Hello,

We prepare DNA samples for sequencing, in our own laboratories and for partner hospitals. Filling plates by hand is slow, and samples get mixed up. We need an enclosed automated liquid handling workstation for the bench, about 60 a year. It should fill or empty all 96 wells of a plate at once, 1 to 200 microlitres a well, and move plates by itself.

The deck must hold 25 plates or tip boxes of the ANSI/SLAS footprint (127.76 x 85.48 mm, wells 9 mm apart), ten of them tip boxes. Plates are up to 44 mm high and 0.5 kg. Seating a full box of our 250 microlitre tips takes 1,000 N. A plate should cross the full width of the deck within 3 s, and the head should return to a taught well within 0.2 mm.

Our benches are 1,250 mm wide and 900 mm deep, with a shelf 1,000 mm above them, which the machine must clear even when it stands open for loading. They carry 140 kg. The supply is 220 V, 50 Hz, and we allow 650 W. That includes our 24 V heating and cooling modules, which plug in at the deck through M12 A-coded plugs with 8 pins. A PC connects by USB.

Between runs we wipe the chamber with alcohol and sterilise it with UV light, and no direct UV may reach the operator. Opening the machine or pressing an emergency stop must halt all motion, and nothing may restart by itself. Our technicians must be able to change worn seals without taking the whole machine apart.

This is a premium product: dependable results come before price, though we will compare offers. Your machining and sheet-metal shop would build it. We won't pay for moulds or dies at this volume, and we know that large panels don't fit your tumbler and must be deburred by hand.

Kind regards

# The design

**What the tips and the bench demand**

Three cases size the machine. Seating 96 tips pushes the head up with 1,000 N, at any of ten tip places. A 0.5 kg plate must cross the deck in 3 s. And the machine must stand on 1,250 x 900 mm and stay below 1,000 mm with its door open.

**The head travels, the deck stands still**

Five columns 180 mm apart and five rows 104 mm apart put 25 places in a field of 720 x 416 mm between centres. The row pitch leaves an open gripper finger about 4 mm from the plate in the next row.

A fixed head over a moving deck would be simpler to wire. But nests spanning 720 + 132 = 852 mm, moved by another 720 mm, need 1,572 mm of width. So the head moves.

An arm reaching forward from one rear rail would leave the front open. At the front row the tips push 553 mm ahead of that rail, which twists one beam with 553 N m. A bridge carried at both ends turns this into 862 N on the front beam and 138 N on the rear one. I take the bridge and hide it in a hood above the door.

**A frame that closes the loop of force**

The push runs from the head through ram, Z screw, saddle, girders, bridge plates, X beams, side bars and uprights back into the deck. Except for the head's 3 mm acetal guide plate, the bars and plates on this path are 6061 aluminium. As a simple beam, the 25 x 60 mm front beam sees 862 x 343.5 x 703.5 / 1,047 = 199,000 N mm at the second column, about 14 MPa, and lifts about 0.6 mm. That is harmless while tips are pressed on, since the boxes stand on sprung nests.

A steel deck would be stiffer, but the 1,087 x 639 x 12 mm plate weighs 22 kg in aluminium and 65 kg in steel. The extra 43 kg would break the bench limit.

**Crossing the deck in time**

X and Y each have two size 15 profile rails and a 16 mm ball screw of 16 mm lead. At 400 mm/s the screw turns at 1,500 rpm; a 4 mm lead would ask 6,000. Half of the motor's 1.2 N m gives 2π x 0.6 x 0.9 / 0.016 = 212 N, and about a third of that at top speed. With some 26 kg moving, 70 N gives 2.7 m/s², so 720 mm takes about 2.0 s.

The X screw lies behind the rear beam, 596 mm from the front row, so the bridge tends to skew. Its corners are therefore dowelled, and the 2 mm cable trough is screwed to the girder and both bridge plates as a web. A second screw at the front would be stiffer, but it adds a motor to keep in step.

If a drive runs away, 26 kg at 0.4 m/s carries 2.1 J. A pair of solid bumpers at 1,000 N/mm stops it in about 2.5 mm, even with 420 N of drive behind it.

**Pressing down, and staying up**

The Z screw stands over the middle of the barrel field, so the push doesn't tilt the ram. Its lead is 4 mm. Half of 1.9 N m gives 2π x 0.95 x 0.85 / 0.004 = 1,270 N, rated at 1,200 N. A 10.5 kg ram turns the screw back with under 0.07 N m, and a 1 N m spring brake holds it without power. The brake sits on the screw's upper end, on a plate over the belt guard. On the motor it would hold only through the 1:1 belt, and a broken belt would let the ram down on hands that load the deck.

**Ninety-six pistons on one plate**

Each 3 mm stainless piston displaces 7.07 microlitres per millimetre. The stroke is 49 mm, of which the lowest 10 strip the tips; the other 39 give 276 microlitres. The pistons hang by their heads with side play, so each centres itself in its own O-ring. A wave spring and a pressure ring keep the O-ring on its floor when the piston reverses.

Four lead screws outside the barrel field, on one belt, keep the plate level. Stripping all tips at once would be the heaviest load on them, so the stripper's underside has four levels and frees 24 tips at a time. I estimate 415 N for that. The drive is rated at 510 N, but only about 430 N if the screws pass no more than 25 % of their torque.

**Nests and gripper**

The ten tip nests float on four springs each. At 225 N/mm together and 1.5 mm of preload, 1,000 N sinks a nest 3 mm of the 4 available. Plates stand on fifteen rigid nests, located by dowels.

The gripper shares the ram's lift. Two jaws press with 22 N each; with a friction of 0.4 that holds nearly 18 N against a plate's 5 N. A separate lift would let it work with tips on, but adds an axis and mass. Without it, tips must come off before a plate is moved.

**Light stays in, hands stay out**

Windows and door are polycarbonate, which blocks UV and bears wiping with alcohol. UV slowly yellows and embrittles it, so its life under the lamp must be tested. The pillars lap 12 mm behind the hood, and foam strips shade the door's sides. Two coded switches watch the door.

The door or the stop button at once cuts the UV lamp and gripper and sets the Z brake. The controller brakes X and Y in about 0.1 s, which takes 26 x 4 = 104 N, and about 24 N more for the spinning screw, of the 140 N that the motor's full torque gives at top speed; 0.3 s after the signal a safety relay cuts the motor supply regardless. The motor's rotor is not in that sum: its inertia must be added before release, and the top speed lowered if the force falls short. Nothing moves again until a Reset button, placed where the chamber is in view, is pressed and the operator tells the run to go on.

**Sixty a year with hardly any tooling**

Frame bars are sawn or milled from flat stock, plates are routed or milled, and barrels are turned. Panels are 1.5 mm 5052 sheet, laser cut and bent. Their edges are brushed by hand as flat blanks, before bending. Pistons, 5,760 a year, are turned from 303 stainless bar, then ground; heading them from wire would cost less apiece, but takes a small die. Rails, ball screws, bearings, motors, gas springs and switches are bought.

**Cables and power**

Electrics sit in a fan-cooled bay behind the rear wall. Two 24 V supplies feed motion separately from logic and modules. Four sealed M12 sockets serve the modules, so none of their leads has to pass through the wall. Energy chains follow X, Y and Z, with a compartment for each cable.

**Building and servicing it**

Base, deck and uprights come first, then nests and top frame. The gantry is built as a unit and lowered in; electrics, panels, hood and door follow. For new seals, six screws from below free the cylinder block with its barrels, stripper and gripper. The piston drive stays in the ram. Before the Z brake comes off for a new belt, the ram must be propped, since nothing else holds it.

**Against the brief**

- 96 wells, 25 places, ten for tips: met.
- 200 microlitres: met, with 276. Precision at 1 microlitre, which is 0.14 mm of stroke: to be tested.
- Seating tips: met by calculation, 1,200 N rated against 1,000.
- Plates: at the top of the stroke a carried plate clears loaded tip boxes by about 65 mm; met. The 0.5 kg grip and the 2.0 s crossing are calculated, to be tested.
- Return within 0.2 mm: to be tested, first at the front row, where the bridge is softest.
- Size: met, at 1,105 mm over side screws and Reset button, 792 mm over handle and fan guard with the door shut, and 902 mm high with it open. The open door then reaches about 150 mm past the bench's front edge.
- Mass: to be weighed. It is specified at 110 kg, but a sum of the pieces gives 126 kg, so that figure must be corrected. Fifteen plates of 0.5 kg bring it to about 134 kg, which leaves some 6 kg of the bench's 140 for the modules; their mass must be asked of the buyer.
- Power: about 320 W for the machine leaves some 330 W, of which the modules can draw 288 W, 12 A at 24 V; to be tested.
- M12 and USB connections: met in form, with four A-coded sockets of 8 pins and a USB type B socket. The buyer has yet to tell us how the modules' pins are assigned.
- UV tightness, wiping with alcohol, and stopping without a restart: to be tested.
- Seal change: met, with six screws for the block and four on the stripper's rods, which hold the guide plate over the seals. The head cover comes off first, to unplug the gripper's lead at the head's board and to unscrew the camera, whose lead has no plug there.
- No moulds or dies: met, with pistons turned from bar, at a higher price apiece.
- Price: not costed.

The weak spots are the thin stripping margin, the skew of a bridge driven at one end, and the seals' need for silicone grease: dry, they could stall the piston drive. The stripping force and the drag of ageing seals must be measured to set a greasing interval; above 430 N together with the stripper's springs, the piston drive needs a stronger motor. If skew costs the 0.2 mm, the bridge needs the second X screw.

design.py (build123d, millimetres) builds the pieces and their assembly, and ends with product, the parts list, where each made piece names the folder of its shop programs. Its other words: bodies: what moves as one, the first standing still; joins: how the copies of a body hold; joints: a tree, each at 0 in the pose drawn; stops: copies that meet at the end of a range; loops: pins that close a linkage; couples: gears, screws, belts and cables; followers: pushed along until they touch; springs: their two ends; cables: drawn only; order: each copy with the way it comes from, and how far; show: about six seconds of the product at work; yearly: how many are made in a year; spec: the ratings, loads, sizes and flows of such a product; drives: what moves each axis; tools: tool points with their payload; unit: two parts of one bought reducer or screw. Part 1 of 5:

FILE: design.py
"""Enclosed 96-channel liquid handling workstation: an X-Y gantry in the hood, a Z ram, a pipetting head and a plate gripper over 25 deck positions."""

import functools
import math
from contextlib import contextmanager
from dataclasses import dataclass, replace

from build123d import *


UP, DOWN, RIGHT, LEFT, REAR, FORE = (0, 0, 1), (0, 0, -1), (1, 0, 0), (-1, 0, 0), (0, 1, 0), (0, -1, 0)
SIDES = (-1, 1)
LOW, HIGH = (Align.CENTER, Align.CENTER, Align.MIN), (Align.CENTER, Align.CENTER, Align.MAX)

# ---------------------------------------------------------------- sizes

# Metric threads: pitch, clearance hole, counterbore
PITCH = {2.5: 0.45, 3: 0.5, 4: 0.7, 5: 0.8, 6: 1, 10: 1.5}
CLEAR = {2.5: 2.9, 3: 3.4, 4: 4.5, 5: 5.5, 6: 6.6}
COUNTERBORE = {2.5: 5.2, 3: 6.2, 4: 8.2, 5: 9.5, 6: 11}
HEADS = {"Cap": {2.5: (4.5, 2.5), 3: (5.5, 3), 4: (7, 4), 5: (8.5, 5), 6: (10, 6)}, "Button": {3: (5.7, 1.65), 4: (7.6, 2.2)}}  # ISO 4762, ISO 7380
KEY = {2.5: 2, 3: 2.5, 4: 3, 5: 4, 6: 5}
CLINCH = {3: (4.2, 6.3, 1.5), 4: (5.4, 7.9, 2)}  # shank, body, height
STANDOFF = {3: 4.2, 4: 7.1}
LEAD_IN = 0.4
DOWEL_D, DOWEL_L, DOWEL_PRESS, DOWEL_PLAY = 4, 20, 0.02, 0.03

# Enclosure
WIDTH, HEIGHT, FRONT, BACK = 1100, 880, -375, 368
SHEET, BEND_R = 1.5, 1.5
EDGE_BREAK = 0.2  # the panels and the side housing are too large to tumble, so their blanks are brushed at the bench before bending
SKIN_X = WIDTH / 2 - SHEET
OPENING_X, OPENING_TOP = 465, 550
PILLAR_SLANT, PILLAR_RETURN, PILLAR_SEAM = 15, -335, -330
HOOD_X, HOOD_BOTTOM = 467, 585
CLEAT, CLEATS_X = (24, 12, 15), (-360, -120, 120, 360)  # they tie the hood's lip to the front beam
LAP_W, LAP_Y, LAP_Z = 12, FRONT + SHEET + 0.2, 608  # the pillars lap behind the hood, so that no UV light gets out
RIB_X, RIB_Y, RIB_W, RIB_H = 180, (-370, 344), 30, 15  # under the roof
SILL_X, SILL_Y, SILL_BOTTOM, SILL_ARCH_X, SILL_ARCH_Z = 535, FRONT - 2, 50, 405, 64
LEG_BOTTOM, REAR_LEG = 12, 85
FLANGE = 22  # of the side panels, back cover and sill
WINDOW_T = 5
WALL_Y = 264
HATCH_X, HATCH_W, HATCH_TOP = 486, 52, 470
CABLE_COVER_X, CABLE_COVER_TOP = 375, 182
STOP_AT, BUTTON_D, PANEL_PLAY = (420, 78), 16, 0.2
RESET_AT = Plane((WIDTH / 2, -312, 30), REAR, RIGHT).location  # in the right side's front leg, where the chamber is in view

# Frame, of flat bar 60 high
BAR, POST_T, BEAM_T, CROSS_T = 60, 20, 25, 15
DECK_Z, DECK_T = 120, 12
BASE_TOP = DECK_Z - DECK_T
BASE_Z = BASE_TOP - BAR
FRAME_OUT = SKIN_X - WINDOW_T
FRAME_IN = FRAME_OUT - POST_T
FRAME_FRONT, BASE_FRONT, BASE_REAR = -358, -355, 345
POST_Y = (FRAME_FRONT + BAR / 2, WALL_Y - BAR / 2)
BEAM_Y = (FRAME_FRONT + BEAM_T / 2, 292.5)
BEAM_Z = OPENING_TOP + BAR / 2
BAY_Z = (BASE_TOP + 0.5, OPENING_TOP - 1)  # over the rear wall's flanges, which slide in between the base rails and the rear beam
FOOT_X, FOOT_Y, FOOT_D, FOOT_STUD = SKIN_X - BEAM_T / 2, (-275, 315), 28, 70

# Deck: ANSI/SLAS 1 footprint, ANSI/SLAS 4 wells
PLATE_L, PLATE_W, WELL_PITCH, WELLS = 127.76, 85.48, 9, (12, 8)
COLUMN_PITCH, ROW_PITCH, ROW_1 = 180, 104, -261
POSITIONS = {(c, r): ((c - 3) * COLUMN_PITCH, ROW_1 + (r - 1) * ROW_PITCH) for c in range(1, 6) for r in range(1, 6)}
SPRUNG = [p for p in POSITIONS if p[0] <= 2]
PLAIN = [p for p in POSITIONS if p[0] > 2]
CROSS_Y = (ROW_1 + ROW_PITCH / 2, ROW_1 + 3.5 * ROW_PITCH)
CROSS_WINDOW, CROSS_WINDOWS = (66, 32), [(k - 4.5) * COLUMN_PITCH / 2 for k in range(10)]
NEST_L, NEST_W, NEST_H, NEST_WALL = 132, 92, 40, 4
NEST_TOP = DECK_Z + NEST_H
POCKET_L, POCKET_W = 128.4, 86.1  # takes the largest footprint, 128.26 x 85.98
LUG_L, LUG_H, LUG_X, LUG_LEAD = 6, 3, 43, 1
NEST_POST = (50, 30)
NEST_BOSS, NEST_CORNER = 10, 8.5
NEST_TRAVEL, NEST_WEB, SHOULDER_D, SHOULDER_L = 4, 6, 8, 30
NEST_PLAY = 0.3  # on the four posts, so that the nest sinks without binding
# Two leaf springs, at the rear and the left, push a tip box with 2 N each against the front and right lugs
LOCATOR_T, LOCATOR_W, LOCATOR_FREE = 0.3, 10, 4  # it is bent so many degrees further than it sits
LOCATOR_R, LOCATOR_REACH = 4 * LOCATOR_T, (NEST_W - PLATE_W) / 2
LOCATOR_FOOT, LOCATOR_KNEE, LOCATOR_NOSE, LOCATOR_LEAD = 5, 20, NEST_H + 2, (6, 30)  # the lead-in's length and angle
LOCATOR_NOTCH, LOCATOR_WALL, LOCATOR_LUG_Y = (14, 5), 6.5, 20
LOCATORS = [Pos(0, NEST_W / 2, 0), Pos(-PLATE_L / 2 - LOCATOR_REACH, 0, 0) * Rot(0, 0, 90)]
NEST_SPRING = dict(wire=2.5, outer=14, active_coils=4, free_length=25.5, fitted_length=SHOULDER_L - NEST_WEB)
TIP_BOX_H, TIP_L, TIP_COLLAR, TIP_SOCKET = 52, 58, 10, (4.5, 5.1)
PLATE_H, DEEP_WELL_H = 26, 41
WELL_D, WELL_FLOOR, WELL_TAPER = 7.6, 2, (3, 10)
RACK_L, RACK_W, RACK_T, RACK_FOOT, RACK_PLAY, RACK_LUG_H = 136, 94, 10, 4, 0.2, 10
MAGNET_D, MAGNET_L, MAGNET_PROUD = 5, 12, 8


@dataclass(frozen=True)
class Rail:
    """A profile rail and its block, by the catalogue's sizes."""

    width: float
    height: float
    pitch: float
    screw: float
    sink: float
    top: float
    gap: float
    block_w: float
    block_l: float
    holes: tuple
    thread_depth: float


RAIL_15 = Rail(15, 15, 60, 4, 5.3, 28, 4.3, 34, 61.4, (26, 26), 5)
RAIL_12 = Rail(12, 8, 25, 3, 4.5, 13, 3, 27, 45.4, (20, 20), 3.5)
RAIL_9 = Rail(9, 6.5, 20, 3, 3.5, 10, 2, 20, 28.9, (10, 15), 3)


@dataclass(frozen=True)
class Chain:
    """An energy chain, by the catalogue's sizes; its dividers give each cable a compartment of its own."""

    width: float
    height: float
    inside: tuple
    radius: float
    dividers: tuple
    shelf: bool
    end_l: float
    holes: float


CHAIN_18 = Chain(47, 23, (18, 40), 48, (-10.4, 0, 10.4), True, 28, 20.8)
CHAIN_10 = Chain(27, 15, (10, 22), 38, (-3.25, 3.25), False, 20, 12)
CHAIN_FLOOR, CHAIN_HOLES_AT, DIVIDER_T, DIVIDER_L = 2, 14, 1.5, 6
BUFFER_D, BUFFER_H, BUFFER_BUSH = 12, 12, 6  # a soft ring on a steel bush, for the pistons
SENSOR_L, SENSOR_W, SENSOR_T, SENSOR_NOSE = 24, 8, 6, 16
FLAG_D, FLAG_GAP, FLAG_LIFT = 7, 1, 3  # a carbon steel screw's head on a sleeve trips the switch; a stainless one would not

# X and Y axes
SHOULDER = 2  # the step that a rail is laid against
SLAB = 12  # bridge plates, saddle and ram plate
X_SEAT = OPENING_TOP + BAR - SHOULDER
X_RAIL_L, X_BLOCK, X_TRAVEL = 948, 70, 366
X_RAIL_Y = (BEAM_Y[0] - 4, BEAM_Y[1])  # the front rail lies forward, to give the ram room at its stop
BRIDGE_Z = X_SEAT + RAIL_15.top
GIRDER_X, GIRDER_Z = 105, BRIDGE_Z + SLAB
BRIDGE_X = GIRDER_X + POST_T / 2
GIRDER_ENDS = tuple(y + s * 15 for s, y in zip(SIDES, X_RAIL_Y))
GIRDER_WINDOWS, GIRDER_WINDOW = (-240, -130, -20, 90), (90, 26)
EAR, CORNER_SCREWS, CORNER_DOWELS, WEB_SCREWS_AT = (12, 57), (-9, 48), (9, 33), 21  # at the bridge's corners, inward from each X rail
Y_SEAT = GIRDER_Z + BAR - SHOULDER
Y_RAIL_L, Y_BLOCKS, Y_RANGE = 588, (0, 88), (-4, 4 * ROW_PITCH + 4)  # past the outer rows; plates of 1536 wells need 3.4
Y_RAIL_MID = ROW_1 + (sum(Y_RANGE) + sum(Y_BLOCKS)) / 2
SADDLE_Z = Y_SEAT + RAIL_15.top
SADDLE_X, SADDLE_Y, SADDLE_EAR = (-130, 166), (-32, 117), 16
# Solid bumpers on the bridge plates and the saddle meet posts at the rails' ends. A pair takes 1000 N/mm, so a crash at full speed and force
# ends within 2.5 mm; all else has 5 mm of room or more there.
BUMPER_D, BUMPER_L, BUMPER_STUD = 12, 10, (4, 6)
STOP_POST = (20, RAIL_15.width, RAIL_15.top + SLAB - 1)
# The energy chain of X lies in a tray behind the bridge, that of Y in a trough on the left girder.
CHAIN_TRAY_Y, CHAIN_TRAY_Z, CHAIN_LIP, ARM_T, ARM_W = (313, 366), 712, 18, 3, 55
TROUGH_W, TROUGH_H, TROUGH_T = 57, 30, 2
X_CHAIN_Y, X_CHAIN_END, Y_CHAIN_X, Y_CHAIN_ENDS = sum(CHAIN_TRAY_Y) / 2, -67, -145, (-73, -20)
X_CHAIN_Z, Y_CHAIN_Z = ((floor, floor + 2 * CHAIN_18.radius) for floor in (CHAIN_TRAY_Z + SHEET, GIRDER_Z + TROUGH_T))
# Ball screws 16 x 16. A drive's origin is the screw's shoulder, with z along the thread and y away from its beam.
SCREW_D, SCREW_LEAD, SCREW_OFF = 16, 16, 30
X_THREAD, Y_THREAD, X_SHOULDER, Y_SHOULDER, X_NUT, Y_NUT = 825, 500, 370, 182, -30, -6
NUT_16 = dict(bore=SCREW_D, body=32, length=38, flange=53, flats=38, circle=42, angle=30)
BEARING_7001, BEARING_7000, BEARING_6000, BEARING_606 = (12, 28, 8), (10, 26, 8), (10, 26, 8), (6, 17, 6)
SHIM_T = 0.5  # chosen at assembly, so that the cap clamps a pair's outer rings
LOCK_NUT_L, FLANGE_T, CAP_T, CAP_W = 10, 10, 3, 42
MOUNT_L, MOUNT_BASE, MOUNT_WALLS, MOUNT_TOP = 71, 12, (20, 12), 28
END_BLOCK_T, END_BLOCK_TOP, END_BLOCK_W = 14, 18, 34
NUT_BLOCK_T, NUT_BLOCK_W, NUT_BLOCK_TOE = 25, 40, 25
NUT_DROP = BRIDGE_Z - BEAM_Z
COUPLING_D, COUPLING_L, COUPLING_AT = 25, 28, -57
X_DRIVE = Plane((X_SHOULDER, BEAM_Y[1] + BEAM_T / 2 + SCREW_OFF, BEAM_Z), UP, LEFT).location
Y_DRIVE = Plane((GIRDER_X + POST_T / 2 + SCREW_OFF, Y_SHOULDER, GIRDER_Z + BAR / 2), DOWN, FORE).location
X_NUT_AT = X_DRIVE * Pos(0, 0, X_SHOULDER - X_NUT)
Y_NUT_AT = Y_DRIVE * Pos(0, 0, Y_SHOULDER - ROW_1 - Y_NUT) * Rot(0, 0, 180)
# NEMA faces: side, bolt square, pilot, shaft
NEMA_23, NEMA_17, NEMA_11 = (56.4, 47.14, 38.1, 8), (42.3, 31, 22, 5), (28, 23, 22, 6)
MOTOR_SHAFT, MOTOR_FLANGE, ENCODER_D, ENCODER_L, BRAKE_D, BRAKE_L = 28, 5, {NEMA_23: 41, NEMA_17: 30}, 20, 50, 35
AXIS_MOTOR_L, Z_MOTOR_L, P_MOTOR_L, GRIP_MOTOR_L = 56, 76, 48, 32

# Ram. Carriage, ram and head pieces have x and y from the middle of the barrel field, and z from the floor.
HEAD = Pos(0, ROW_1, 0)
COVER_X, COVER_Y, COVER_Z = (-120, 58), (-60, 94), (235, 437)
COVER_NOTCH = (-47, -36)
HOUSING_X, HOUSING_TOP = 92, 595
RAM_FACE = COVER_Y[0] + SHEET
RAM_BACK = RAM_FACE + SLAB
RAM_X, RAM_Z = (-90, 88), (250, 738)  # at the top of its stroke it stays 30 under the roof
SLOT_X, SLOT_W, SLOT_Z = 36.5, 14.5, (451, 715)
RAM_WINDOW = (-68, 44, 266, 412)
CHEEK_IN, CHEEK_T, CHEEK_TOP, CHEEK_RIB = 76, 8, 620, 0
CHEEK_WINDOW_Y, CHEEK_WINDOW_Z = {-1: (-20, 78), 1: (-20, 45)}, (330, 364)
HEAD_REAR = COVER_Y[1] - SHEET
LID_Z, LID_LIP = COVER_Z[1] - SHEET, 449
# Z axis
Z_RAIL_X, Z_RAIL_L, Z_RAIL_MID, Z_BLOCKS, Z_GROOVE = 52, 290, 592.5, (593, 662), 1
Z_RANGE = (-41, 110)  # at either end the rails reach 11 or more past their blocks
LEG_FACE = RAM_BACK - Z_GROOVE + RAIL_12.top
LEG_W, LEG_D, LEG_WEB, LEG_FOOT, LEG_Z = 30, 60, 8, 18, 568
# Z ends on pairs of the same solid bumpers, which the peak force squeezes by 2.4. Going up, the cheeks meet a pair under the saddle;
# going down, a pair under a bar on the column lands on two lugs on the carriage's legs.
CHEEK_STOP, CHEEK_STOP_Y = SADDLE_Z - BUMPER_L - Z_RANGE[1], -17
LEG_IN = Z_RAIL_X - LEG_W / 2
STOP_BAR_X, STOP_BAR_Z = LEG_IN - 1, (RAM_Z[1] - 16, RAM_Z[1])
STOP_LUG = (12, 25, 62)
STOP_LUG_Y, STOP_LUG_Z = RAM_BACK + 1, STOP_BAR_Z[0] - BUMPER_L + Z_RANGE[0] - STOP_LUG[2] / 2
# The Z chain stands behind the right leg, bend upward, between a block on the cheek and a hanger under the saddle
Z_CHAIN_X, Z_CHAIN_BLOCK, Z_CHAIN_ENDS = 72, (28, 16, 30), (607, 489)
HANGER_Y = CHEEK_RIB + Z_CHAIN_BLOCK[1] + 2 * CHAIN_10.radius + CHAIN_10.height
HANGER_T, HANGER_X, HANGER_TOE, HANGER_FOOT, HANGER_RUN, HANGER_FLANGE = 2, (36, 86), -32, (556, 586), 563, 22
Z_SCREW_D, Z_LEAD, Z_THREAD = 12, 4, 210
NUT_12 = dict(bore=Z_SCREW_D, body=24, length=40, flange=40, flats=30, circle=32, angle=45)
Z_NUT_Z, Z_NUT_W = 620, 44
Z_HOUSING, Z_HOUSING_H, Z_PLATE_T, Z_PLATE_X = 52, 22, 8, 45
SPIGOT_D, SPIGOT_H, SPIGOT_RECESS = 46, 3, (41, 2)  # centres the housing in the saddle; the nut rises into its recess
Z_PLATE_Z = SADDLE_Z + SLAB + Z_HOUSING_H
Z_SHOULDER = Z_PLATE_Z - 2 * BEARING_7000[2]
Z_MOTOR_Y, Z_PULLEY_Z, Z_BELT_SLIDE = 76.5, Z_PLATE_Z + 12, 3
GUARD_W, GUARD_Y, GUARD_H, GUARD_POSTS = 56, (-28, 96), 27, (31, 43)
# The spring brake sits on the screw itself, over the belt guard, so that it holds the ram even if the belt breaks
BRAKE_POST_L, BRAKE_PLATE_T, BRAKE_PLATE, BRAKE_POSTS, BRAKE_BOLTS, BRAKE_HUB = 60, 10, (84, 50), (70, 36), 28, (24, 15)
BRAKE_Z = SADDLE_Z + SLAB + BRAKE_POST_L + BRAKE_PLATE_T
Z_END_L = BRAKE_Z + 1 + BRAKE_HUB[1] - (Z_SHOULDER + 2 * BEARING_7000[2] + LOCK_NUT_L + 1)  # the screw's end reaches through the pulley to the top of the brake's hub
# Toothed pulleys: pitch, teeth, pitch line over the tips
Z_PULLEY, P_PULLEY, P_PINION = (3, 24, 0.38), (3, 24, 0.38), (3, 12, 0.38)
PULLEY_HUB, PULLEY_FACE, PULLEY_RIM, BELT_W, BELT_T = 7, 10, 1, 9, 1.2
PULLEY_L = PULLEY_HUB + PULLEY_FACE + 2 * PULLEY_RIM

# Pipetting head
BLOCK_X, BLOCK_Y, BLOCK_Z, BLOCK_H = 60, -RAM_BACK, 248, 61
BLOCK_RELIEF = 0.5  # the block and the plates above it stand clear of the column, so that their dowels alone place them
BLOCK_FRONT = RAM_BACK + BLOCK_RELIEF
GUIDE_T, HOLDER_T, DRIVE_T = 3, 5, 10
MID_Z = BLOCK_Z + BLOCK_H + GUIDE_T
P_STROKE, P_POSE, EJECT = 49, 22, 10
HOLDER_Z = MID_Z + SLAB + P_POSE
DRIVE_TOP = HOLDER_Z + HOLDER_T + DRIVE_T
TOP_Z = DRIVE_TOP + P_STROKE - P_POSE + BUFFER_H
HOLDER_X, DRIVE_X, DRIVE_Y = 55, 74, 43
PISTON_D, PISTON_L, PISTON_HEAD, PISTON_LEAD = 3, 74, (4.5, 2), (1.2, 0.4)
PISTON_PLAY = 0.08  # over each head, which is ground on both faces; the controller takes it up with the screws' backlash
GUIDE_PLAY, GUIDE_DOWEL_PLAY = 0.3, 0.2  # from 20 to 40 C the acetal guide plate outgrows the block by 0.1 at the corner pistons
CYLINDER_D, BARREL_THREAD, BARREL_CORE_DEPTH = 3.3, 5, 21
SEAL_BORE, SEAL_CORD, SEAL_SEAT = 2.8, 2, (6.35, 3.5)  # O-ring in a reamed seat, fitted with a film of silicone grease: squeezed 15 %, 1.9 N of drag each
SEAL_WIDE = 2.25  # the cord is drawn free; squeezed, it is so wide, and the pressure ring rides on it
# A wave spring and a pressure ring hold each O-ring on its seat's floor with 7 N, so that it stays put when the piston turns round
PRESSURE_RING, WAVE_SPRING, WAVE_POCKET = (3.2, 6.2, 1), (4, 6, 1.5), 6.4
SEAL_FLOOR = BLOCK_Z + BLOCK_H - SEAL_SEAT[1]
WAVE_SEAT = SEAL_FLOOR + SEAL_WIDE + PRESSURE_RING[2]
BARREL_L, BARREL_BODY, BARREL_NECK, BARREL_CONE = 26, (8, 12), 5.3, (4.7, 10)  # the cone takes 250 microlitre tips
BARREL_NOSE = (3, 1.6)  # its lead-in finds a tip that stands up to 1 off
BARREL_STUB, BARREL_RELIEF, BARREL_SEAT, BARREL_BORE, BARREL_SOCKET = 6.5, (3.9, 1.5), (6, 1.6), (2.5, -10), (2, 3)
GASKET_T = 2
# The stripper's underside has four levels, so 24 tips break free at a time: with seals and springs 415 N. It ends flush with the barrels' noses.
STRIPPER_T, STRIPPER_STEP, STRIPPER_X, STRIPPER_Y = 4, 0.5, 55, 42.5
STRIPPER_TOP = BLOCK_Z - BARREL_BODY[1]
ROD_D, RODS = 5, [(x * 36, y * 38.5) for x in SIDES for y in SIDES]
ROD_GUIDE = 15
WASHER = (3.2, 7, 0.5)
ROD_TOP = MID_Z + SLAB + EJECT - HEADS["Cap"][3][1] - WASHER[2]
ROD_SPRING = dict(wire=0.6, outer=7, active_coils=8, free_length=23, fitted_length=ROD_TOP - MID_Z)
BLOCK_BOLT_X, BLOCK_BOLT_Y, BLOCK_BOLT_SUNK = (-45, 0, 45), 40.5, 14.5
LEAD_D, LEAD_PITCH, LEAD_SCREWS = 8, 2, [(62, -24), (62, 24), (-62, 24), (-62, -24)]
LEAD_NUT = dict(flange=22, flange_t=3.5, body=10.2, length=15, circle=16)
LEAD_TOP_SEAT, LEAD_WAY = 9, 14
DISC_SPRING, DISC_SQUEEZE = (8.2, 16, 0.4, 0.9), 0.3  # bore, outside, thickness, free height; it holds each screw down with 140 N
P_MOTOR_Y, IDLER_D, IDLER_LIFT, IDLERS = 69.5, 16, 2, [(14, 40), (-14, 40)]
P_TEETH_Z = TOP_Z + SLAB + IDLER_LIFT  # the belt runs close to the plate and its bearings
P_FLAG_T, P_FLAG_LEFT, P_BLADE = 2, 33, (10, 20)
CAMERA = (24, 34, 28)
CAMERA_AT = Plane((-BLOCK_X, 0, 272), FORE, LEFT).location

# Gripper; its prongs hang before and behind the barrels
FINGER_T, JAW_STROKE, JAW_L = 4, 10, 43.2  # shut, the two jaws meet
PAD_T = {"Far": 4.5, "Near": 4}  # the finger gives more at its far prong; the near pads close to 78.4 and open to 98.4
JAW_MID = JAW_STROKE + JAW_L / 2
JAW_X, JAW_Z = (BLOCK_X + RAIL_9.top, 89), (231, MID_Z - 8)
FINGER_LEFT, FINGER_TOP, PRONG_X, PRONG_W, PRONG_END, PAD_H = -45, 246, 25, 7, 191, 12
GRIP_RAIL_L, GRIP_RAIL_Z, GRIP_AXIS, GRIP_FACE, GRIP_LEAD = 93, 262, (75, 286), 60, 1
GRIP_NUT = (12, 10)

# Door
DOOR_X, DOOR_T, DOOR_BOTTOM, DOOR_GAP, DOOR_OPEN = 470, 6, 109, 9, 140
HINGE_AT, HINGES = (FRONT - 5, OPENING_TOP + 7), (-419, 0, 419)
HINGE_W, HINGE_H, LEAF_W, LEAF_L, LEAF_T, KNUCKLE_R = 30, 14, 18, 34, 6, 5
HEEL, HEEL_R, HINGE_PIN = 10, 2.5, 4
HINGE_FLOOR = HEEL * -math.cos(math.radians(DOOR_OPEN)) + HEEL_R  # the heel lands here when the door is open
DOOR_SHUT = Pos(0, *HINGE_AT)  # door pieces are drawn hanging from the hinge line
DOOR = DOOR_SHUT * Rot(-DOOR_OPEN, 0, 0)
STRUT_TUBE, STRUT_ROD, STRUT_BARE, STRUT_STROKE, STRUT_SPARE = 15, 6, 132, 100, 6
EYE_D, EYE_W, EYE_SPACER, STRUT_PIN, STRUT_THREAD = 15, 10, 8, 8, 6
STRUT_X, STRUT_FOOT, STRUT_EYE = OPENING_X - EYE_SPACER - EYE_W / 2, (-347, 258), (20, -45)
STRUT_LINE = (DOOR * Pos(0, *STRUT_EYE)).position - Vector(0, *STRUT_FOOT)
LUG_T, LUG_Z, LUG_FOOT, STUD_POST_D = 12, (-95, -25), 10, 16
DOOR_SEAL = (880, 3, 5)  # soft foam, squeezed to 2 against the deck's edge
BAFFLE = 5  # foam strips that reach into the opening, untouched, and shade the door's side gaps
PANE_SLEEVE, PANE_HOLE, PANE_WASHER = (4.3, 7, DOOR_T), 7.5, (4.3, 12, 1)  # steel takes the screws' clamp, not the pane
HANDLE_SPAN, HANDLE_Z = 128, -405
DOOR_SWITCH, SWITCH_HOLES, SWITCH_Y, SWITCH_Z, SWITCH_GAP = (12, 13, 36), 22, FRONT + 15, 150, 5.5  # one at each lower corner
BRACKET_W, BRACKET_FOOT, BRACKET_SLOT = 40, 28, 4

# Electrics behind the rear wall
TRAY_X, TRAY_Z, TRAY_GAP = 440, (160, 480), 10.5
TRAY_Y = WALL_Y + SHEET + TRAY_GAP
SUPPLY, SUPPLY_HOLES, SUPPLIES = (215, 115, 30), (150, 50), {"Logic supply": (300, 250), "Power supply": (300, 385)}
SUPPLY_THREAD = 4  # a screw that goes deeper into a supply's base can touch live parts
DRIVER, DRIVERS = (76, 118, 34), [(110, 385), (10, 385), (-90, 385), (-290, 385)]
RELAY, RELAY_AT = (45, 90, 60), (110, 245)
FUSES, FUSES_AT, MODULE_FUSES_AT = (50, 80, 35), (40, 245), (-260, 245)
# Sealed sockets for deck modules, IEC 61076-2-101 M12: flange, thread in the wall, length behind the wall's face
PORT_FLANGE, PORT_THREAD, PORT_L, PORT_PLUG, PORT_CORE = (20, 4), (16, 15), 19, (12, 9), 8.4
PORTS = [Plane((x, WALL_Y, 143), RIGHT, FORE).location for x in (-320, -170, 170, 320)]
BOARD, BOARD_AT, BOARD_T, BOARD_INSET, BOARD_LIFT = (160, 100), (-120, 245), 1.6, 5, 8
HEAD_BOARD, HEAD_BOARD_LIFT = (90, 66), 6
HEAD_BOARD_AT = Plane((-CHEEK_IN - CHEEK_T - HEAD_BOARD_LIFT, 20, 400), FORE, LEFT).location
STUD, TAG_T, LOCK_WASHER = (4, 10), 1, (4.3, 8, 0.5)
FAN, FAN_HOLES, FAN_AT, INLET, INLET_AT, USB_D, USB_AT = (80, 25), 71.5, (300, 320), (28, 48), (470, 200), 22, (-300, 200)
FILTER_T = 6
VENT, VENT_AT, VENT_GRID = (4, 60), (-250, 380), (12, 16)
LAMP, LAMP_Y = (22, 420, 34), -50
CLIP_D, CLIP_RING, CLIP_REACH, CLIP_W, CLIP_T = 11.5, 15, 13.5, 12, 1.5  # its rubber lining grips the head's three cables, 12 across
WAY_D, RISER_D = 14, 32  # holes for grommets
UNDER_WAY = (FRAME_IN - 40, WALL_Y + 40, BASE_Z + BAR / 2)  # the stop button's and door switches' leads pass the cross rails and rise here
SIDE_WAY, RISER_X = (505, 533), -512  # the lamps' leads pass the wall; the harness rises through the bay's lid and the chain's tray
MOTOR_WAY_X = 528  # the X motor's lead comes through the bay's lid, plug and all, beside the motor's end
SADDLE_WAY = ((-82, -48), (24, 100))
# Where the leads plug into the two boards
CONTROLLER_PLUGS = {"Supply": (-66, 12), "X driver": (-56, 41), "Y driver": (-34, 41), "Z driver": (-12, 41), "Head": (22, 41), "Piston driver": (56, 41), "USB": (62, 4),
                    "Brake": (-62, -42), "UV lamp": (-48, -42), "Work lamp": (-34, -42), "Fan": (-21, -42), "Relay": (-4, -41), "X home": (20, -41), "Y home": (36, -41), "Z home": (52, -41),
                    "Modules": (-38, -14)}
HEAD_PLUGS = {"Head": (-12, 14), "Grip motor": (-28, -24), "Grip home": (-12, -24), "Piston home": (3, -24)}


# ---------------------------------------------------------------- screwed joints

# The screws of the drives and the gantry, and all set screws, take a medium thread locker. None is used on the door or the windows,
# since it cracks polycarbonate: their screws have a dry nylon patch.


@dataclass(frozen=True)
class Screws:
    """Like screws. Each spot is the seat under a head and the way from tip to head; grip is what they pass before their thread."""

    d: float
    length: int
    grip: float
    spots: tuple
    head: str = "Cap"

    @property
    def places(self):
        return [Plane(at, z_dir=way).location for at, way in self.spots]

    def on(self, *frames):
        return replace(self, spots=tuple((point(f, at), heading(f, way)) for f in frames for at, way in self.spots))

    def both_sides(self):
        return replace(self, spots=self.spots + tuple(((-at[0], *at[1:]), (-way[0], *way[1:])) for at, way in self.spots))


def point(frame, at=(0, 0, 0)):
    return tuple(round(v, 4) for v in (frame * Pos(*at)).position)


def heading(frame, way):
    return tuple(round(b - a, 4) for a, b in zip(point(frame), point(frame, way)))


def screws(d, length, grip, way, seats, head="Cap"):
    return Screws(d, length, grip, tuple((seat, way) for seat in seats), head)


def dowels(sunk, way, seats):
    """Each spot is where a dowel leaves the piece that it is pressed into, and the way that it points."""
    return screws(DOWEL_D, DOWEL_L, sunk, way, seats, "Dowel")


def square(x, y=None):
    return [(i * x / 2, j * (y or x) / 2) for i in SIDES for j in SIDES]


def rail_holes(rail, length):
    count = int((length - 10) // rail.pitch) + 1
    return [(k - (count - 1) / 2) * rail.pitch for k in range(count)]


def rail_screws(rail, length, screw_length):
    grip = rail.height - rail.sink
    return screws(rail.screw, screw_length, grip, UP, [(x, 0, grip) for x in rail_holes(rail, length)])


def block_screws(rail, length):
    """They go one diameter into the hardened block, or as deep as its holes allow."""
    grip = length - min(rail.screw, rail.thread_depth - 0.5)
    return screws(rail.screw, length, grip, UP, [(x, y, rail.top + grip) for x, y in square(*rail.holes)])


def nut_holes(nut):
    return square(nut["circle"] * math.cos(math.radians(nut["angle"])), nut["circle"] * math.sin(math.radians(nut["angle"])))


def inward(*offsets):
    """Places along y, from each X rail toward the other."""
    return [y - s * offset for s, y in zip(SIDES, X_RAIL_Y) for offset in offsets]


def through_sleeve(d, length, sleeve):
    return screws(d, length, sleeve, UP, [(0, 0, sleeve)])


def through_pane(length, way, seats, more=0):
    return screws(4, length, DOOR_T + PANE_WASHER[2] + more, way, seats, "Button")


def chain_screws(chain, sheet, length=8):
    return screws(3, length, CHAIN_FLOOR + max(sheet - 0.9, 0), UP, [(-CHAIN_HOLES_AT, s * chain.holes / 2, CHAIN_FLOOR) for s in SIDES], "Button")


def clip_screw(length, under):
    return screws(4, length, CLIP_T + under, UP, [(0, 0, CLIP_T)], "Button")


def on_tray(x, z, lift=0):
    return Plane((x, TRAY_Y + SHEET + lift, z), LEFT, REAR).location


def on_back(x, z):
    return Plane((x, BACK, z), LEFT, REAR).location


def board_holes(size):
    return square(size[0] - 2 * BOARD_INSET, size[1] - 2 * BOARD_INSET)


# Rails, blocks, stops, sensors, chains and clips
X_RAILS = [Pos(0, y, X_SEAT) for y in X_RAIL_Y]
X_BLOCKS_AT = [rail * Pos(s * X_BLOCK, 0, 0) for rail in X_RAILS for s in SIDES]
Y_RAILS = [Pos(s * GIRDER_X, Y_RAIL_MID, Y_SEAT) * Rot(0, 0, 90) for s in SIDES]
Y_BLOCKS_AT = [Pos(s * GIRDER_X, y, Y_SEAT) * Rot(0, 0, 90) for s in SIDES for y in Y_BLOCKS]
Z_RAILS = [Plane((s * Z_RAIL_X, RAM_BACK - Z_GROOVE, Z_RAIL_MID), UP, REAR).location for s in SIDES]
Z_BLOCKS_AT = [rail * Pos(z - Z_RAIL_MID, 0, 0) for rail in Z_RAILS for z in Z_BLOCKS]
GRIP_RAIL = Plane((BLOCK_X, 0, GRIP_RAIL_Z), REAR, RIGHT).location
STOP_REACH = BUMPER_L + STOP_POST[0] / 2
X_STOPS = [rail * Pos(s * (X_TRAVEL + BRIDGE_X + STOP_REACH), 0, 0) for rail in X_RAILS for s in SIDES]
Y_STOPS = [Pos(s * GIRDER_X, ROW_1 + end + edge + k * STOP_REACH, Y_SEAT) * Rot(0, 0, 90) for s in SIDES for k, end, edge in zip(SIDES, Y_RANGE, SADDLE_Y)]
X_BUMPERS = [Plane((s * BRIDGE_X, y, BRIDGE_Z + SLAB / 2), z_dir=(s, 0, 0)).location for y in X_RAIL_Y for s in SIDES]
Y_BUMPERS = [Plane((s * GIRDER_X, edge, SADDLE_Z + SLAB / 2), z_dir=(0, k, 0)).location for s in SIDES for k, edge in zip(SIDES, SADDLE_Y)]
Z_TOP_BUMPERS = [Plane((s * (CHEEK_IN + CHEEK_T / 2), CHEEK_RIB - BUMPER_D / 2 - 1.5, SADDLE_Z), z_dir=DOWN).location for s in SIDES]
Z_LOW_BUMPERS = [Plane((s * (STOP_BAR_X - BUMPER_D / 2), RAM_BACK + BUMPER_D / 2 + 0.5, STOP_BAR_Z[0]), z_dir=DOWN).location for s in SIDES]
STOP_LUGS = [Pos(s * LEG_IN, STOP_LUG_Y, STOP_LUG_Z) * Rot(0, 90 - 90 * s, 0) for s in SIDES]
P_BUFFERS = [Pos(s * 3 * WELL_PITCH, 0, DRIVE_TOP) for s in SIDES]
# The X and Y switches feel a block's steel body, the others a flag; each trips before its stop
FLAG_REACH, JAW_FLAG_Y = SENSOR_NOSE + FLAG_GAP + FLAG_D / 2, 12
X_SENSOR = Plane((452, BEAM_Y[1] - BEAM_T / 2, X_SEAT + 3 - SENSOR_NOSE), UP, FORE).location
Y_SENSOR = Plane((-BRIDGE_X, 264, Y_SEAT + 3 - SENSOR_NOSE), UP, LEFT).location
Z_SENSOR = Plane((-Z_RAIL_X - LEG_W / 2, -3, SADDLE_Z - 12), FORE, LEFT).location
# The pistons' flag covers half of its switch 2 before dispensing ends, and all of it down to their stop, so that homing neither strips the tips nor runs on
P_SENSOR = Plane((CHEEK_IN - HEAD_BOARD_LIFT, DRIVE_Y + P_FLAG_T + FLAG_GAP + SENSOR_NOSE, 339), FORE, LEFT).location
P_BLADE_X, P_BLADE_Z = P_SENSOR.position.X - SENSOR_T / 2, P_SENSOR.position.Z + P_POSE - EJECT - 2
GRIP_SENSOR = Plane((CHEEK_IN + CHEEK_T / 2, JAW_MID + JAW_FLAG_Y + FLAG_REACH, MID_Z), FORE, DOWN).location
Z_FLAG = Plane((-CHEEK_IN, Z_SENSOR.position.Y - FLAG_REACH, CHEEK_TOP - 6), z_dir=RIGHT).location
JAW_FLAG = Pos(GRIP_SENSOR.position.X, JAW_FLAG_Y, JAW_Z[1])
# Each chain's fixed and moving end, with x toward the chain
X_CHAIN = [Pos(X_CHAIN_END, X_CHAIN_Y, z) for z in X_CHAIN_Z]
Y_CHAIN = [Plane((Y_CHAIN_X, y, z), FORE, UP).location for y, z in zip(Y_CHAIN_ENDS, Y_CHAIN_Z)]
Z_CHAIN = [Plane((Z_CHAIN_X, y, z), UP, way).location for y, z, way in zip((HANGER_Y, CHEEK_RIB + Z_CHAIN_BLOCK[1]), Z_CHAIN_ENDS, (FORE, REAR))]
Z_RUNS = [point(at, (0, 0, CHAIN_10.height / 2))[1] for at in Z_CHAIN]
HANGER_CLIPS = [Plane((x, HANGER_Y, HANGER_RUN + CLIP_REACH), DOWN, FORE).location for x in (HANGER_TOE + 10, 30)]
LID_CLIP, CHEEK_CLIP = (Plane((x, Z_RUNS[1] + CLIP_REACH, COVER_Z[1]), FORE, UP).location for x in (30, -CHEEK_IN - CHEEK_T / 2))
STOP_SCREW, BUMPER_SCREW = through_sleeve(6, 40, STOP_POST[2] - 9), through_sleeve(*BUMPER_STUD, 0)
BUFFER_SCREW, FLAG_SCREW = through_sleeve(4, 12, BUFFER_BUSH), through_sleeve(4, 8, FLAG_LIFT)
SENSOR_SCREW = screws(3, 8, 3, UP, [(0, 0, 3)])
P_SENSOR_SCREW = screws(3, 14, 3 + HEAD_BOARD_LIFT, UP, [(0, 0, 3)])
P_FLAG_SCREWS = screws(3, 8, P_FLAG_T, REAR, [(x, DRIVE_Y + P_FLAG_T, DRIVE_TOP - DRIVE_T / 2) for x in (38, 56)], "Button")
HANGER_CLIP_SCREW, LID_CLIP_SCREW, CHEEK_CLIP_SCREW = clip_screw(6, HANGER_T - 0.9), clip_screw(6, SHEET - 0.9), clip_screw(8, SHEET)

# Frame
POST_X = FRAME_IN + POST_T / 2
POST_BOLTS = [(POST_X, y + k) for y in POST_Y for k in (0, 20)]
CROSS_SCREWS = screws(6, 35, BEAM_T - 7, RIGHT, [(SKIN_X - 7, y, BASE_Z + BAR / 2 + k) for y in CROSS_Y for k in (-15, 15)]).both_sides()
DECK_SCREWS = screws(6, 16, DECK_T - 7, UP, [(x, y, DECK_Z - 7) for x, y in [(POST_X, -50), *((k * COLUMN_PITCH, y) for k in (0.5, 1.5) for y in CROSS_Y)]]).both_sides()
POST_FOOT_SCREWS = screws(6, 60, DECK_T + 33, DOWN, [(x, y, BASE_TOP - 33) for x, y in POST_BOLTS]).both_sides()
POST_TOP_SCREWS = screws(6, 60, 45, UP, [(x, y, OPENING_TOP + 45) for x, y in POST_BOLTS]).both_sides()
BEAM_SCREWS = screws(6, 25, POST_T - 7, RIGHT, [(FRAME_OUT - 7, y, BEAM_Z + k) for y in BEAM_Y for k in (-15, 15)]).both_sides()
STUD_POST_SCREWS = screws(STRUT_THREAD, 25, POST_T - 7, RIGHT, [(FRAME_OUT - 7, *STRUT_FOOT)]).both_sides()
NEST_SCREW = screws(6, 20, 10, UP, [(s * NEST_POST[0], s * NEST_POST[1], 10) for s in SIDES])
NEST_SCREWS = NEST_SCREW.on(*(Pos(*POSITIONS[p], DECK_Z) for p in PLAIN))
NEST_DOWEL = dowels(8, UP, [(s * NEST_POST[0], -s * NEST_POST[1], 0) for s in SIDES])
NEST_DOWELS = NEST_DOWEL.on(*(Pos(*POSITIONS[p], DECK_Z) for p in PLAIN))
NEST_POSTS = square(2 * NEST_POST[0], 2 * NEST_POST[1])
LOCATOR_SCREWS = screws(3, 6, LOCATOR_T, REAR, [(0, LOCATOR_T, z) for z in (9, 15.5)], "Button")
LAMP_SCREWS = screws(4, 10, 2, LEFT, [(FRAME_IN - 2, LAMP_Y + s * (LAMP[1] / 2 + 8), BEAM_Z) for s in SIDES], "Button").both_sides()

# X and Y drives
X_RAIL_SCREWS = rail_screws(RAIL_15, X_RAIL_L, 20).on(*X_RAILS)
Y_RAIL_SCREWS = rail_screws(RAIL_15, Y_RAIL_L, 16).on(*Y_RAILS)
X_BLOCK_SCREWS = block_screws(RAIL_15, 16).on(*X_BLOCKS_AT)
Y_BLOCK_SCREWS = block_screws(RAIL_15, 12).on(*Y_BLOCKS_AT)
GIRDER_SCREWS = screws(6, 20, SLAB - 7, DOWN, [(GIRDER_X, y, BRIDGE_Z + 7) for y in inward(*CORNER_SCREWS)]).both_sides()
FRONT_DOWELS, REAR_DOWELS = (dowels(SLAB, UP, [(GIRDER_X, y - s * k, GIRDER_Z) for k in CORNER_DOWELS]).both_sides() for s, y in zip(SIDES, X_RAIL_Y))
# The rear X blocks and the left Y blocks are laid against these pins
X_DATUMS = dowels(SLAB, DOWN, [(X_BLOCK, X_RAIL_Y[1] + (RAIL_15.block_w + DOWEL_D) / 2, BRIDGE_Z)]).both_sides()
Y_DATUMS = dowels(SLAB, DOWN, [(-GIRDER_X - (RAIL_15.block_w + DOWEL_D) / 2, y, SADDLE_Z) for y in Y_BLOCKS])
MOUNT_SCREWS = screws(5, 20, MOUNT_BASE, REAR, [(s * 19, MOUNT_BASE - SCREW_OFF, z) for s in SIDES for z in (-30, -50)])
CAP_SCREWS = screws(3, 10, CAP_T, UP, [(x, y, CAP_T) for x, y in square(30)])
AXIS_MOTOR_SCREWS = screws(4, 12, MOTOR_FLANGE, DOWN, [(x, y, -MOTOR_FLANGE) for x, y in square(NEMA_23[1])])
END_BLOCK_SCREWS = screws(5, 20, MOUNT_BASE, REAR, [(s * 23, MOUNT_BASE - SCREW_OFF, END_BLOCK_T / 2) for s in SIDES])
NUT_16_SCREWS = screws(4, 20, FLANGE_T, DOWN, [(x, y, -FLANGE_T) for x, y in nut_holes(NUT_16)])
NUT_BLOCK_SCREWS = screws(6, 25, SLAB, RIGHT, [(NUT_DROP + SLAB, s * 12, NUT_BLOCK_T / 2) for s in SIDES])
TROUGH_SCREWS = screws(4, 10, TROUGH_T, LEFT, [(-BRIDGE_X - TROUGH_T, y, GIRDER_Z + CHAIN_LIP + 5) for y in (-322, -185, -75, 35, 150, 250)], "Button")
WEB_SCREWS = screws(5, 12, TROUGH_T, UP, [(Y_CHAIN_X + s * 15, y, GIRDER_Z + TROUGH_T) for s in SIDES for y in inward(WEB_SCREWS_AT)])
ARM_SCREWS = screws(4, 12, ARM_T, REAR, [(-GIRDER_X, GIRDER_ENDS[1] + ARM_T, GIRDER_Z + z) for z in (26, 38)])
X_CHAIN_SCREWS = [chain_screws(CHAIN_18, sheet).on(at) for sheet, at in zip((SHEET, ARM_T), X_CHAIN)]
Y_CHAIN_SCREWS = [chain_screws(CHAIN_18, sheet).on(at) for sheet, at in zip((TROUGH_T, 0), Y_CHAIN)]
CHAIN_TRAY_SCREWS = screws(4, 8, 2 * SHEET - 0.9, RIGHT, [(WIDTH / 2, X_CHAIN_Y + s * 12, CHAIN_TRAY_Z - 11) for s in SIDES], "Button").both_sides()

# Carriage and ram
LEG_SCREWS = screws(6, 25, SLAB, UP, [(Z_RAIL_X, y, SADDLE_Z + SLAB) for y in (-20, 14)]).both_sides()
LEG_DOWELS = dowels(SLAB, DOWN, [(Z_RAIL_X + x, y, SADDLE_Z) for x, y in ((9, -26), (-9, 17))]).on(Pos(), Pos(-2 * Z_RAIL_X, 0, 0))
Z_RAIL_SCREWS = rail_screws(RAIL_12, Z_RAIL_L, 10).on(*Z_RAILS)
Z_BLOCK_SCREWS = block_screws(RAIL_12, 16).on(*Z_BLOCKS_AT)
STOP_BAR_SCREWS = screws(5, 16, SLAB - 5.5, FORE, [(x, RAM_FACE + 5.5, sum(STOP_BAR_Z) / 2) for x in (-16, 0, 16)])
STOP_LUG_SCREWS = screws(5, 16, STOP_LUG[0] - 5.5, LEFT, [(5.5 - STOP_LUG[0], LEG_FACE + Z_BLOCK_SCREWS.grip / 2 - STOP_LUG_Y, s * 22) for s in SIDES])
Z_CHAIN_SCREWS = [chain_screws(CHAIN_10, HANGER_T, 6).on(Z_CHAIN[0]), chain_screws(CHAIN_10, 0).on(Z_CHAIN[1])]
HANGER_SCREWS = screws(4, 16, SLAB + HANGER_T - 0.9, UP, [(x, HANGER_Y - 13, SADDLE_Z + SLAB) for x in (54, 77)])
Z_SPACERS = [(s * 38, Z_MOTOR_Y) for s in SIDES]
Z_PLATE_SCREWS = screws(5, 40, Z_HOUSING_H + Z_PLATE_T, UP, [(x, y, Z_PLATE_Z + Z_PLATE_T) for x, y in square(40) + Z_SPACERS])
GUARD_SCREWS = screws(4, 35, GUARD_H + SHEET, UP, [(0, y, Z_PLATE_Z + Z_PLATE_T + GUARD_H + SHEET) for y in GUARD_POSTS])
BRAKE_POST_SCREWS = screws(5, 80, BRAKE_PLATE_T + BRAKE_POST_L, UP, [(x, y, BRAKE_Z) for x, y in square(*BRAKE_POSTS)])
BRAKE_SCREWS = screws(4, 40, BRAKE_L, UP, [(x, y, BRAKE_Z + BRAKE_L) for x, y in square(BRAKE_BOLTS)])
BRAKE_AT = Pos(0, 0, BRAKE_Z) * Rot(180, 0, 0)
Z_MOTOR_AT = Pos(0, Z_MOTOR_Y, Z_PLATE_Z)
NUT_12_SCREWS = screws(4, 20, FLANGE_T, UP, [(x, y, Z_NUT_Z + FLANGE_T) for x, y in nut_holes(NUT_12)])
Z_ARM_SCREWS = screws(5, 20, SLAB - 5.5, FORE, [(x, RAM_FACE + 5.5, Z_NUT_Z - NUT_BLOCK_T / 2 + z) for x, z in square(28, 13)])
CHEEK_X = CHEEK_IN + CHEEK_T / 2
CHEEK_SCREWS = screws(4, 16, SLAB - 4.5, FORE, [(CHEEK_X, RAM_FACE + 4.5, z) for z in (335, 380, 418, 562, 610)]).both_sides()
CHAIN_BLOCK_Z = Z_CHAIN_ENDS[1] - CHAIN_HOLES_AT
CHAIN_BLOCK_SCREWS = screws(4, 20, Z_CHAIN_BLOCK[1] - 4.5, REAR, [(CHEEK_X, CHEEK_RIB + Z_CHAIN_BLOCK[1] - 4.5, CHAIN_BLOCK_Z + s * 8.5) for s in SIDES])
CHEEK_DOWELS = dowels(8, REAR, [(-CHEEK_X, RAM_BACK, z) for z in (357, 586)])
MID_SCREWS = screws(4, 12, CHEEK_T - 4.5, RIGHT, [(CHEEK_IN + CHEEK_T - 4.5, y, MID_Z + SLAB / 2) for y in (-8, 8)]).both_sides()
TOP_SCREWS = screws(4, 12, CHEEK_T - 4.5, RIGHT, [(CHEEK_IN + CHEEK_T - 4.5, y, TOP_Z + SLAB / 2) for y in (-8, 40, 80)]).both_sides()
MID_DOWELS = dowels(DOWEL_L - CHEEK_T, RIGHT, [(CHEEK_IN, y, MID_Z + SLAB / 2) for y in (-39, 39)]).both_sides()
TOP_DOWELS = dowels(DOWEL_L - CHEEK_T, RIGHT, [(CHEEK_IN, y, TOP_Z + SLAB / 2) for y in (-39, 60)]).both_sides()

# Head and gripper
BLOCK_SCREWS = screws(4, 60, MID_Z - BLOCK_Z - BLOCK_BOLT_SUNK, DOWN, [(x, s * BLOCK_BOLT_Y, BLOCK_Z + BLOCK_BOLT_SUNK) for x in BLOCK_BOLT_X for s in SIDES])
BLOCK_DOWELS = dowels(10, UP, [(-s * 2 * WELL_PITCH, s * BLOCK_BOLT_Y, BLOCK_Z + BLOCK_H) for s in SIDES])
HOLDER_SCREWS = screws(3, 10, DRIVE_T - 4.5, UP, [(x, s * 38.5, DRIVE_TOP - 4.5) for x in (-48, 0, 48) for s in SIDES])
LEAD_NUT_SCREWS = screws(3, 12, LEAD_NUT["flange_t"], UP, [(x, y + s * LEAD_NUT["circle"] / 2, DRIVE_TOP + LEAD_NUT["flange_t"]) for x, y in LEAD_SCREWS for s in SIDES])

ROD_TOP_SCREWS = screws(3, 8, WASHER[2], UP, [(x, y, ROD_TOP + WASHER[2]) for x, y in RODS])
STRIPPER_SCREWS = screws(3, 10, STRIPPER_T, DOWN, [(x, y, STRIPPER_TOP - STRIPPER_T) for x, y in RODS], "Button")
P_MOTOR_SCREWS = screws(3, 16, SLAB, UP, [(x, P_MOTOR_Y + y, TOP_Z + SLAB) for x, y in square(NEMA_17[1])])
CAMERA_SCREW = screws(3, 16, 11, UP, [(s * 13, 8, 11) for s in SIDES])
CAMERA_SCREWS = CAMERA_SCREW.on(CAMERA_AT)
GRIP_RAIL_SCREWS = rail_screws(RAIL_9, GRIP_RAIL_L, 8).on(GRIP_RAIL)
JAW_SCREWS = block_screws(RAIL_9, 16).on(GRIP_RAIL)
FINGER_SCREW_SEATS = [(x, (JAW_Z[0] + FINGER_TOP) / 2) for x in (74.5, 84.5)]
FINGER_SCREWS = {s: screws(3, 10, FINGER_T, (0, s, 0), [(x, s * (JAW_L / 2 + FINGER_T), z) for x, z in FINGER_SCREW_SEATS], "Button") for s in SIDES}
GRIP_MOTOR_AT = Plane((GRIP_AXIS[0], GRIP_FACE, GRIP_AXIS[1]), RIGHT, FORE).location
GRIP_MOTOR_SCREWS = screws(2.5, 6, 3.5, UP, [(x, y, 3.5) for x, y in square(NEMA_11[1])]).on(GRIP_MOTOR_AT)
GRIP_MOUNT_SCREWS = screws(4, 20, GRIP_FACE - BLOCK_Y, REAR, [(x, GRIP_FACE, GRIP_AXIS[1] - 4) for x in (10, 26)])
HEAD_BOARD_SCREWS = screws(3, 14, BOARD_T + HEAD_BOARD_LIFT, UP, [(x, y, BOARD_T) for x, y in board_holes(HEAD_BOARD)]).on(HEAD_BOARD_AT)
LID_SCREWS = screws(3, 16, SLAB + SHEET - 0.9, FORE, [(x, RAM_FACE, 444) for x in (-68, 40)], "Button")
LID_TOP_SCREWS = screws(3, 8, SHEET, UP, [(CHEEK_X, 80, COVER_Z[1])], "Button").both_sides()
COVER_SCREWS = screws(3, 6, SHEET, FORE, [(x, COVER_Y[0], z) for x, z in ((-85, 430), (47, 430), (53, 342), (53, 257))], "Button")
HOUSING_SCREWS = screws(3, 6, SHEET, FORE, [(77, COVER_Y[0], z) for z in (442, 585)], "Button")
COVER_REAR_SCREWS = screws(3, 8, SHEET, REAR, [(CHEEK_X, COVER_Y[1], z) for z in (320, 415)], "Button").both_sides()

# Enclosure and door
PILLAR_SCREWS = screws(4, 16, SHEET + WINDOW_T, RIGHT, [(WIDTH / 2, BEAM_Y[0], z) for z in (200, 470, BEAM_Z)], "Button").both_sides()
PANEL_SCREWS = screws(4, 16, SHEET + WINDOW_T, RIGHT, [(WIDTH / 2, y, z) for y, z in [*((y, z) for y in (-314, POST_Y[1]) for z in (200, 470)), *((y, BEAM_Z) for y in (-200, -50, 100))]], "Button").both_sides()
SKIRT_SCREWS = screws(4, 10, SHEET, RIGHT, [(WIDTH / 2, y, BASE_Z + BAR / 2) for y in (BEAM_Y[0], -150, 50, 280)], "Button").both_sides()
ROOF_SCREWS = screws(4, 8, 2 * SHEET - 0.9, UP, [(WIDTH / 2 - 14, y, HEIGHT) for y in (-305, 10, 325)], "Button").both_sides()
BACK_SCREWS = screws(4, 8, 2 * SHEET - 0.9, REAR, [(WIDTH / 2 - 14, BACK, z) for z in (140, 480, 835)], "Button").both_sides()
ROOF_REAR_SCREWS = screws(4, 8, 2 * SHEET - 0.9, UP, [(x, BACK - 13, HEIGHT) for x in (110, 330)], "Button").both_sides()
RIB_SCREWS = screws(4, 8, 2 * SHEET - 0.9, UP, [(RIB_X, y, HEIGHT) for y in (-345, -125, 100, 320)], "Button").both_sides()
CLEATS = [Pos(x, FRAME_FRONT, HOOD_BOTTOM + SHEET) for x in CLEATS_X]
CLEAT_SCREW = screws(4, 16, CLEAT[1] - 4.5, FORE, [(-CLEAT[0] / 2, 4.5 - CLEAT[1], CLEAT[2] / 2)])
HOOD_SCREW = screws(4, 8, SHEET, DOWN, [(0, -CLEAT[1] / 2, -SHEET)], "Button")
HOOD_SCREWS = HOOD_SCREW.on(*CLEATS)
BAY_SCREWS = screws(4, 8, 2 * SHEET - 0.9, REAR, [(x, BACK, z) for x in (110, 330) for z in (BASE_TOP - 11, OPENING_TOP + 11)], "Button").both_sides()
WALL_SCREWS = screws(4, 10, SHEET, REAR, [(POST_X, WALL_Y + SHEET, z) for z in (160, 335, 510)], "Button").both_sides()
TRAY_SCREWS = screws(4, 10, SHEET, FORE, [(x, WALL_Y, z) for x, z in ((207, 460), (418, 460), (120, 172), (350, 172))], "Button").both_sides()
CABLE_COVER_SCREWS = screws(3, 6, 2 * SHEET - 0.9, FORE, [(x, WALL_Y - SHEET, 150) for x in (130, 365)], "Button").both_sides()
HATCH_SCREWS = screws(3, 6, 2 * SHEET - 0.9, FORE, [(HATCH_X + 14, WALL_Y - SHEET, z) for z in (DECK_Z + 12, HATCH_TOP - 11)], "Button").both_sides()
SILL_SCREWS = screws(4, 8, SHEET, DOWN, [(x, SILL_Y + 15, BASE_TOP - SHEET) for x in (130, 385)], "Button").both_sides()
LINTEL_SCREWS = screws(3, 8, SHEET, DOWN, [(x, BEAM_Y[0], OPENING_TOP - SHEET) for x in (120, 380)], "Button").both_sides()
HINGE_SCREWS = screws(4, 25, BEAM_T - 7, REAR, [(s * 8, FRAME_FRONT + BEAM_T - 7 - HINGE_AT[0], 0) for s in SIDES])
PANE_SEAT = DOOR_T / 2 + PANE_WASHER[2]
LEAF_SCREWS = through_pane(12, FORE, [(s * 8, -PANE_SEAT, -25) for s in SIDES])
LUG_X_AT = STRUT_X - EYE_W / 2 - LUG_T / 2
LUG_SCREWS = through_pane(12, FORE, [(0, -PANE_SEAT, z - s * 7) for s, z in zip(SIDES, LUG_Z)])
HANDLE_SCREWS = through_pane(14, REAR, [(s * HANDLE_SPAN / 2, PANE_SEAT, HANDLE_Z) for s in SIDES])
# Switch and keeper look along their z, face to face through the pillar's return
SWITCH_FACE, KEEPER_LIFT = OPENING_X + SHEET, SWITCH_Y - HINGE_AT[0] - DOOR_T / 2
SWITCHES = {s: Plane((s * (SWITCH_FACE + DOOR_SWITCH[1]), SWITCH_Y, SWITCH_Z), (0, s, 0), (-s, 0, 0)).location for s in SIDES}
KEEPERS = [DOOR_SHUT.inverse() * Plane((s * (SWITCH_FACE - SWITCH_GAP - DOOR_SWITCH[1]), SWITCH_Y, SWITCH_Z), REAR, (s, 0, 0)).location for s in SIDES]
SWITCH_SCREW = screws(4, 10, SHEET, UP, [(0, s * SWITCH_HOLES / 2, DOOR_SWITCH[1] + SHEET) for s in SIDES], "Button")
KEEPER_SCREW = screws(4, 10, SHEET, DOWN, [(0, s * SWITCH_HOLES / 2, -SHEET) for s in SIDES], "Button")
BRACKET_SCREW = through_pane(12, LEFT, [(-KEEPER_LIFT - DOOR_T - PANE_WASHER[2], s * SWITCH_HOLES / 2, 11 - BRACKET_FOOT) for s in SIDES], SHEET - 0.9)
PANE_SCREWS = (LEAF_SCREWS.on(*(Pos(x, 0, 0) for x in HINGES)), LUG_SCREWS.on(Pos(LUG_X_AT, 0, 0)).both_sides(), HANDLE_SCREWS, BRACKET_SCREW.on(*KEEPERS))

# Electrics
SUPPLY_SCREWS = screws(4, 5, SHEET, DOWN, [(x, y, -SHEET) for x, y in square(*SUPPLY_HOLES)], "Button").on(*(on_tray(*at) for at in SUPPLIES.values()))
DRIVER_SCREW, RELAY_SCREW, FUSES_SCREW = (screws(3, 8, 3 + SHEET - 0.9, UP, [(0, s * (size[1] / 2 - 4), 3) for s in SIDES], "Button") for size in (DRIVER, RELAY, FUSES))
MODULE_SCREWS = (DRIVER_SCREW.on(*(on_tray(*at) for at in DRIVERS)), RELAY_SCREW.on(on_tray(*RELAY_AT)), FUSES_SCREW.on(on_tray(*FUSES_AT), on_tray(*MODULE_FUSES_AT)))
BOARD_SCREWS = screws(3, 6, BOARD_T, UP, [(x, y, BOARD_T) for x, y in board_holes(BOARD)], "Button").on(on_tray(*BOARD_AT, BOARD_LIFT - SHEET))
# Earth points, each on a bare spot of the inner face, with its tag along x
TRAY_EARTHS = [on_tray(x, 180) for x in (420, 380, -400)]
COVER_EARTH = Plane((400, BACK - SHEET, 140), LEFT, FORE).location
WALL_EARTH = Pos(340, 330, BAY_Z[0] + SHEET)
PANEL_EARTHS = {s: Plane((s * (WIDTH / 2 - 14), BACK - 2 * SHEET, 250), DOWN, FORE).location for s in SIDES}
HOOD_EARTH = Plane((-420, 330, HEIGHT - SHEET), LEFT, DOWN).location
BEAM_EARTH = Plane((-490, BEAM_Y[1] + BEAM_T / 2, BEAM_Z), DOWN, REAR).location
EARTH_SCREW = through_sleeve(4, 8, LOCK_WASHER[2] + TAG_T)
FAN_SCREWS = screws(4, 16, FILTER_T + SHEET, UP, [(x, y, FILTER_T) for x, y in square(FAN_HOLES)], "Button").on(on_back(*FAN_AT))
SOCKET_SCREW = screws(3, 8, 3 + SHEET - 0.9, UP, [(s * 20, 0, 3) for s in SIDES], "Button")
SOCKET_SCREWS = SOCKET_SCREW.on(on_back(*INLET_AT), on_back(*USB_AT))
X_MOTOR_AT, Y_MOTOR_AT = (at * Pos(0, 0, -MOUNT_L) * Rot(0, 0, turn) for at, turn in ((X_DRIVE, 180), (Y_DRIVE, 90)))  # their sockets look up and to the left
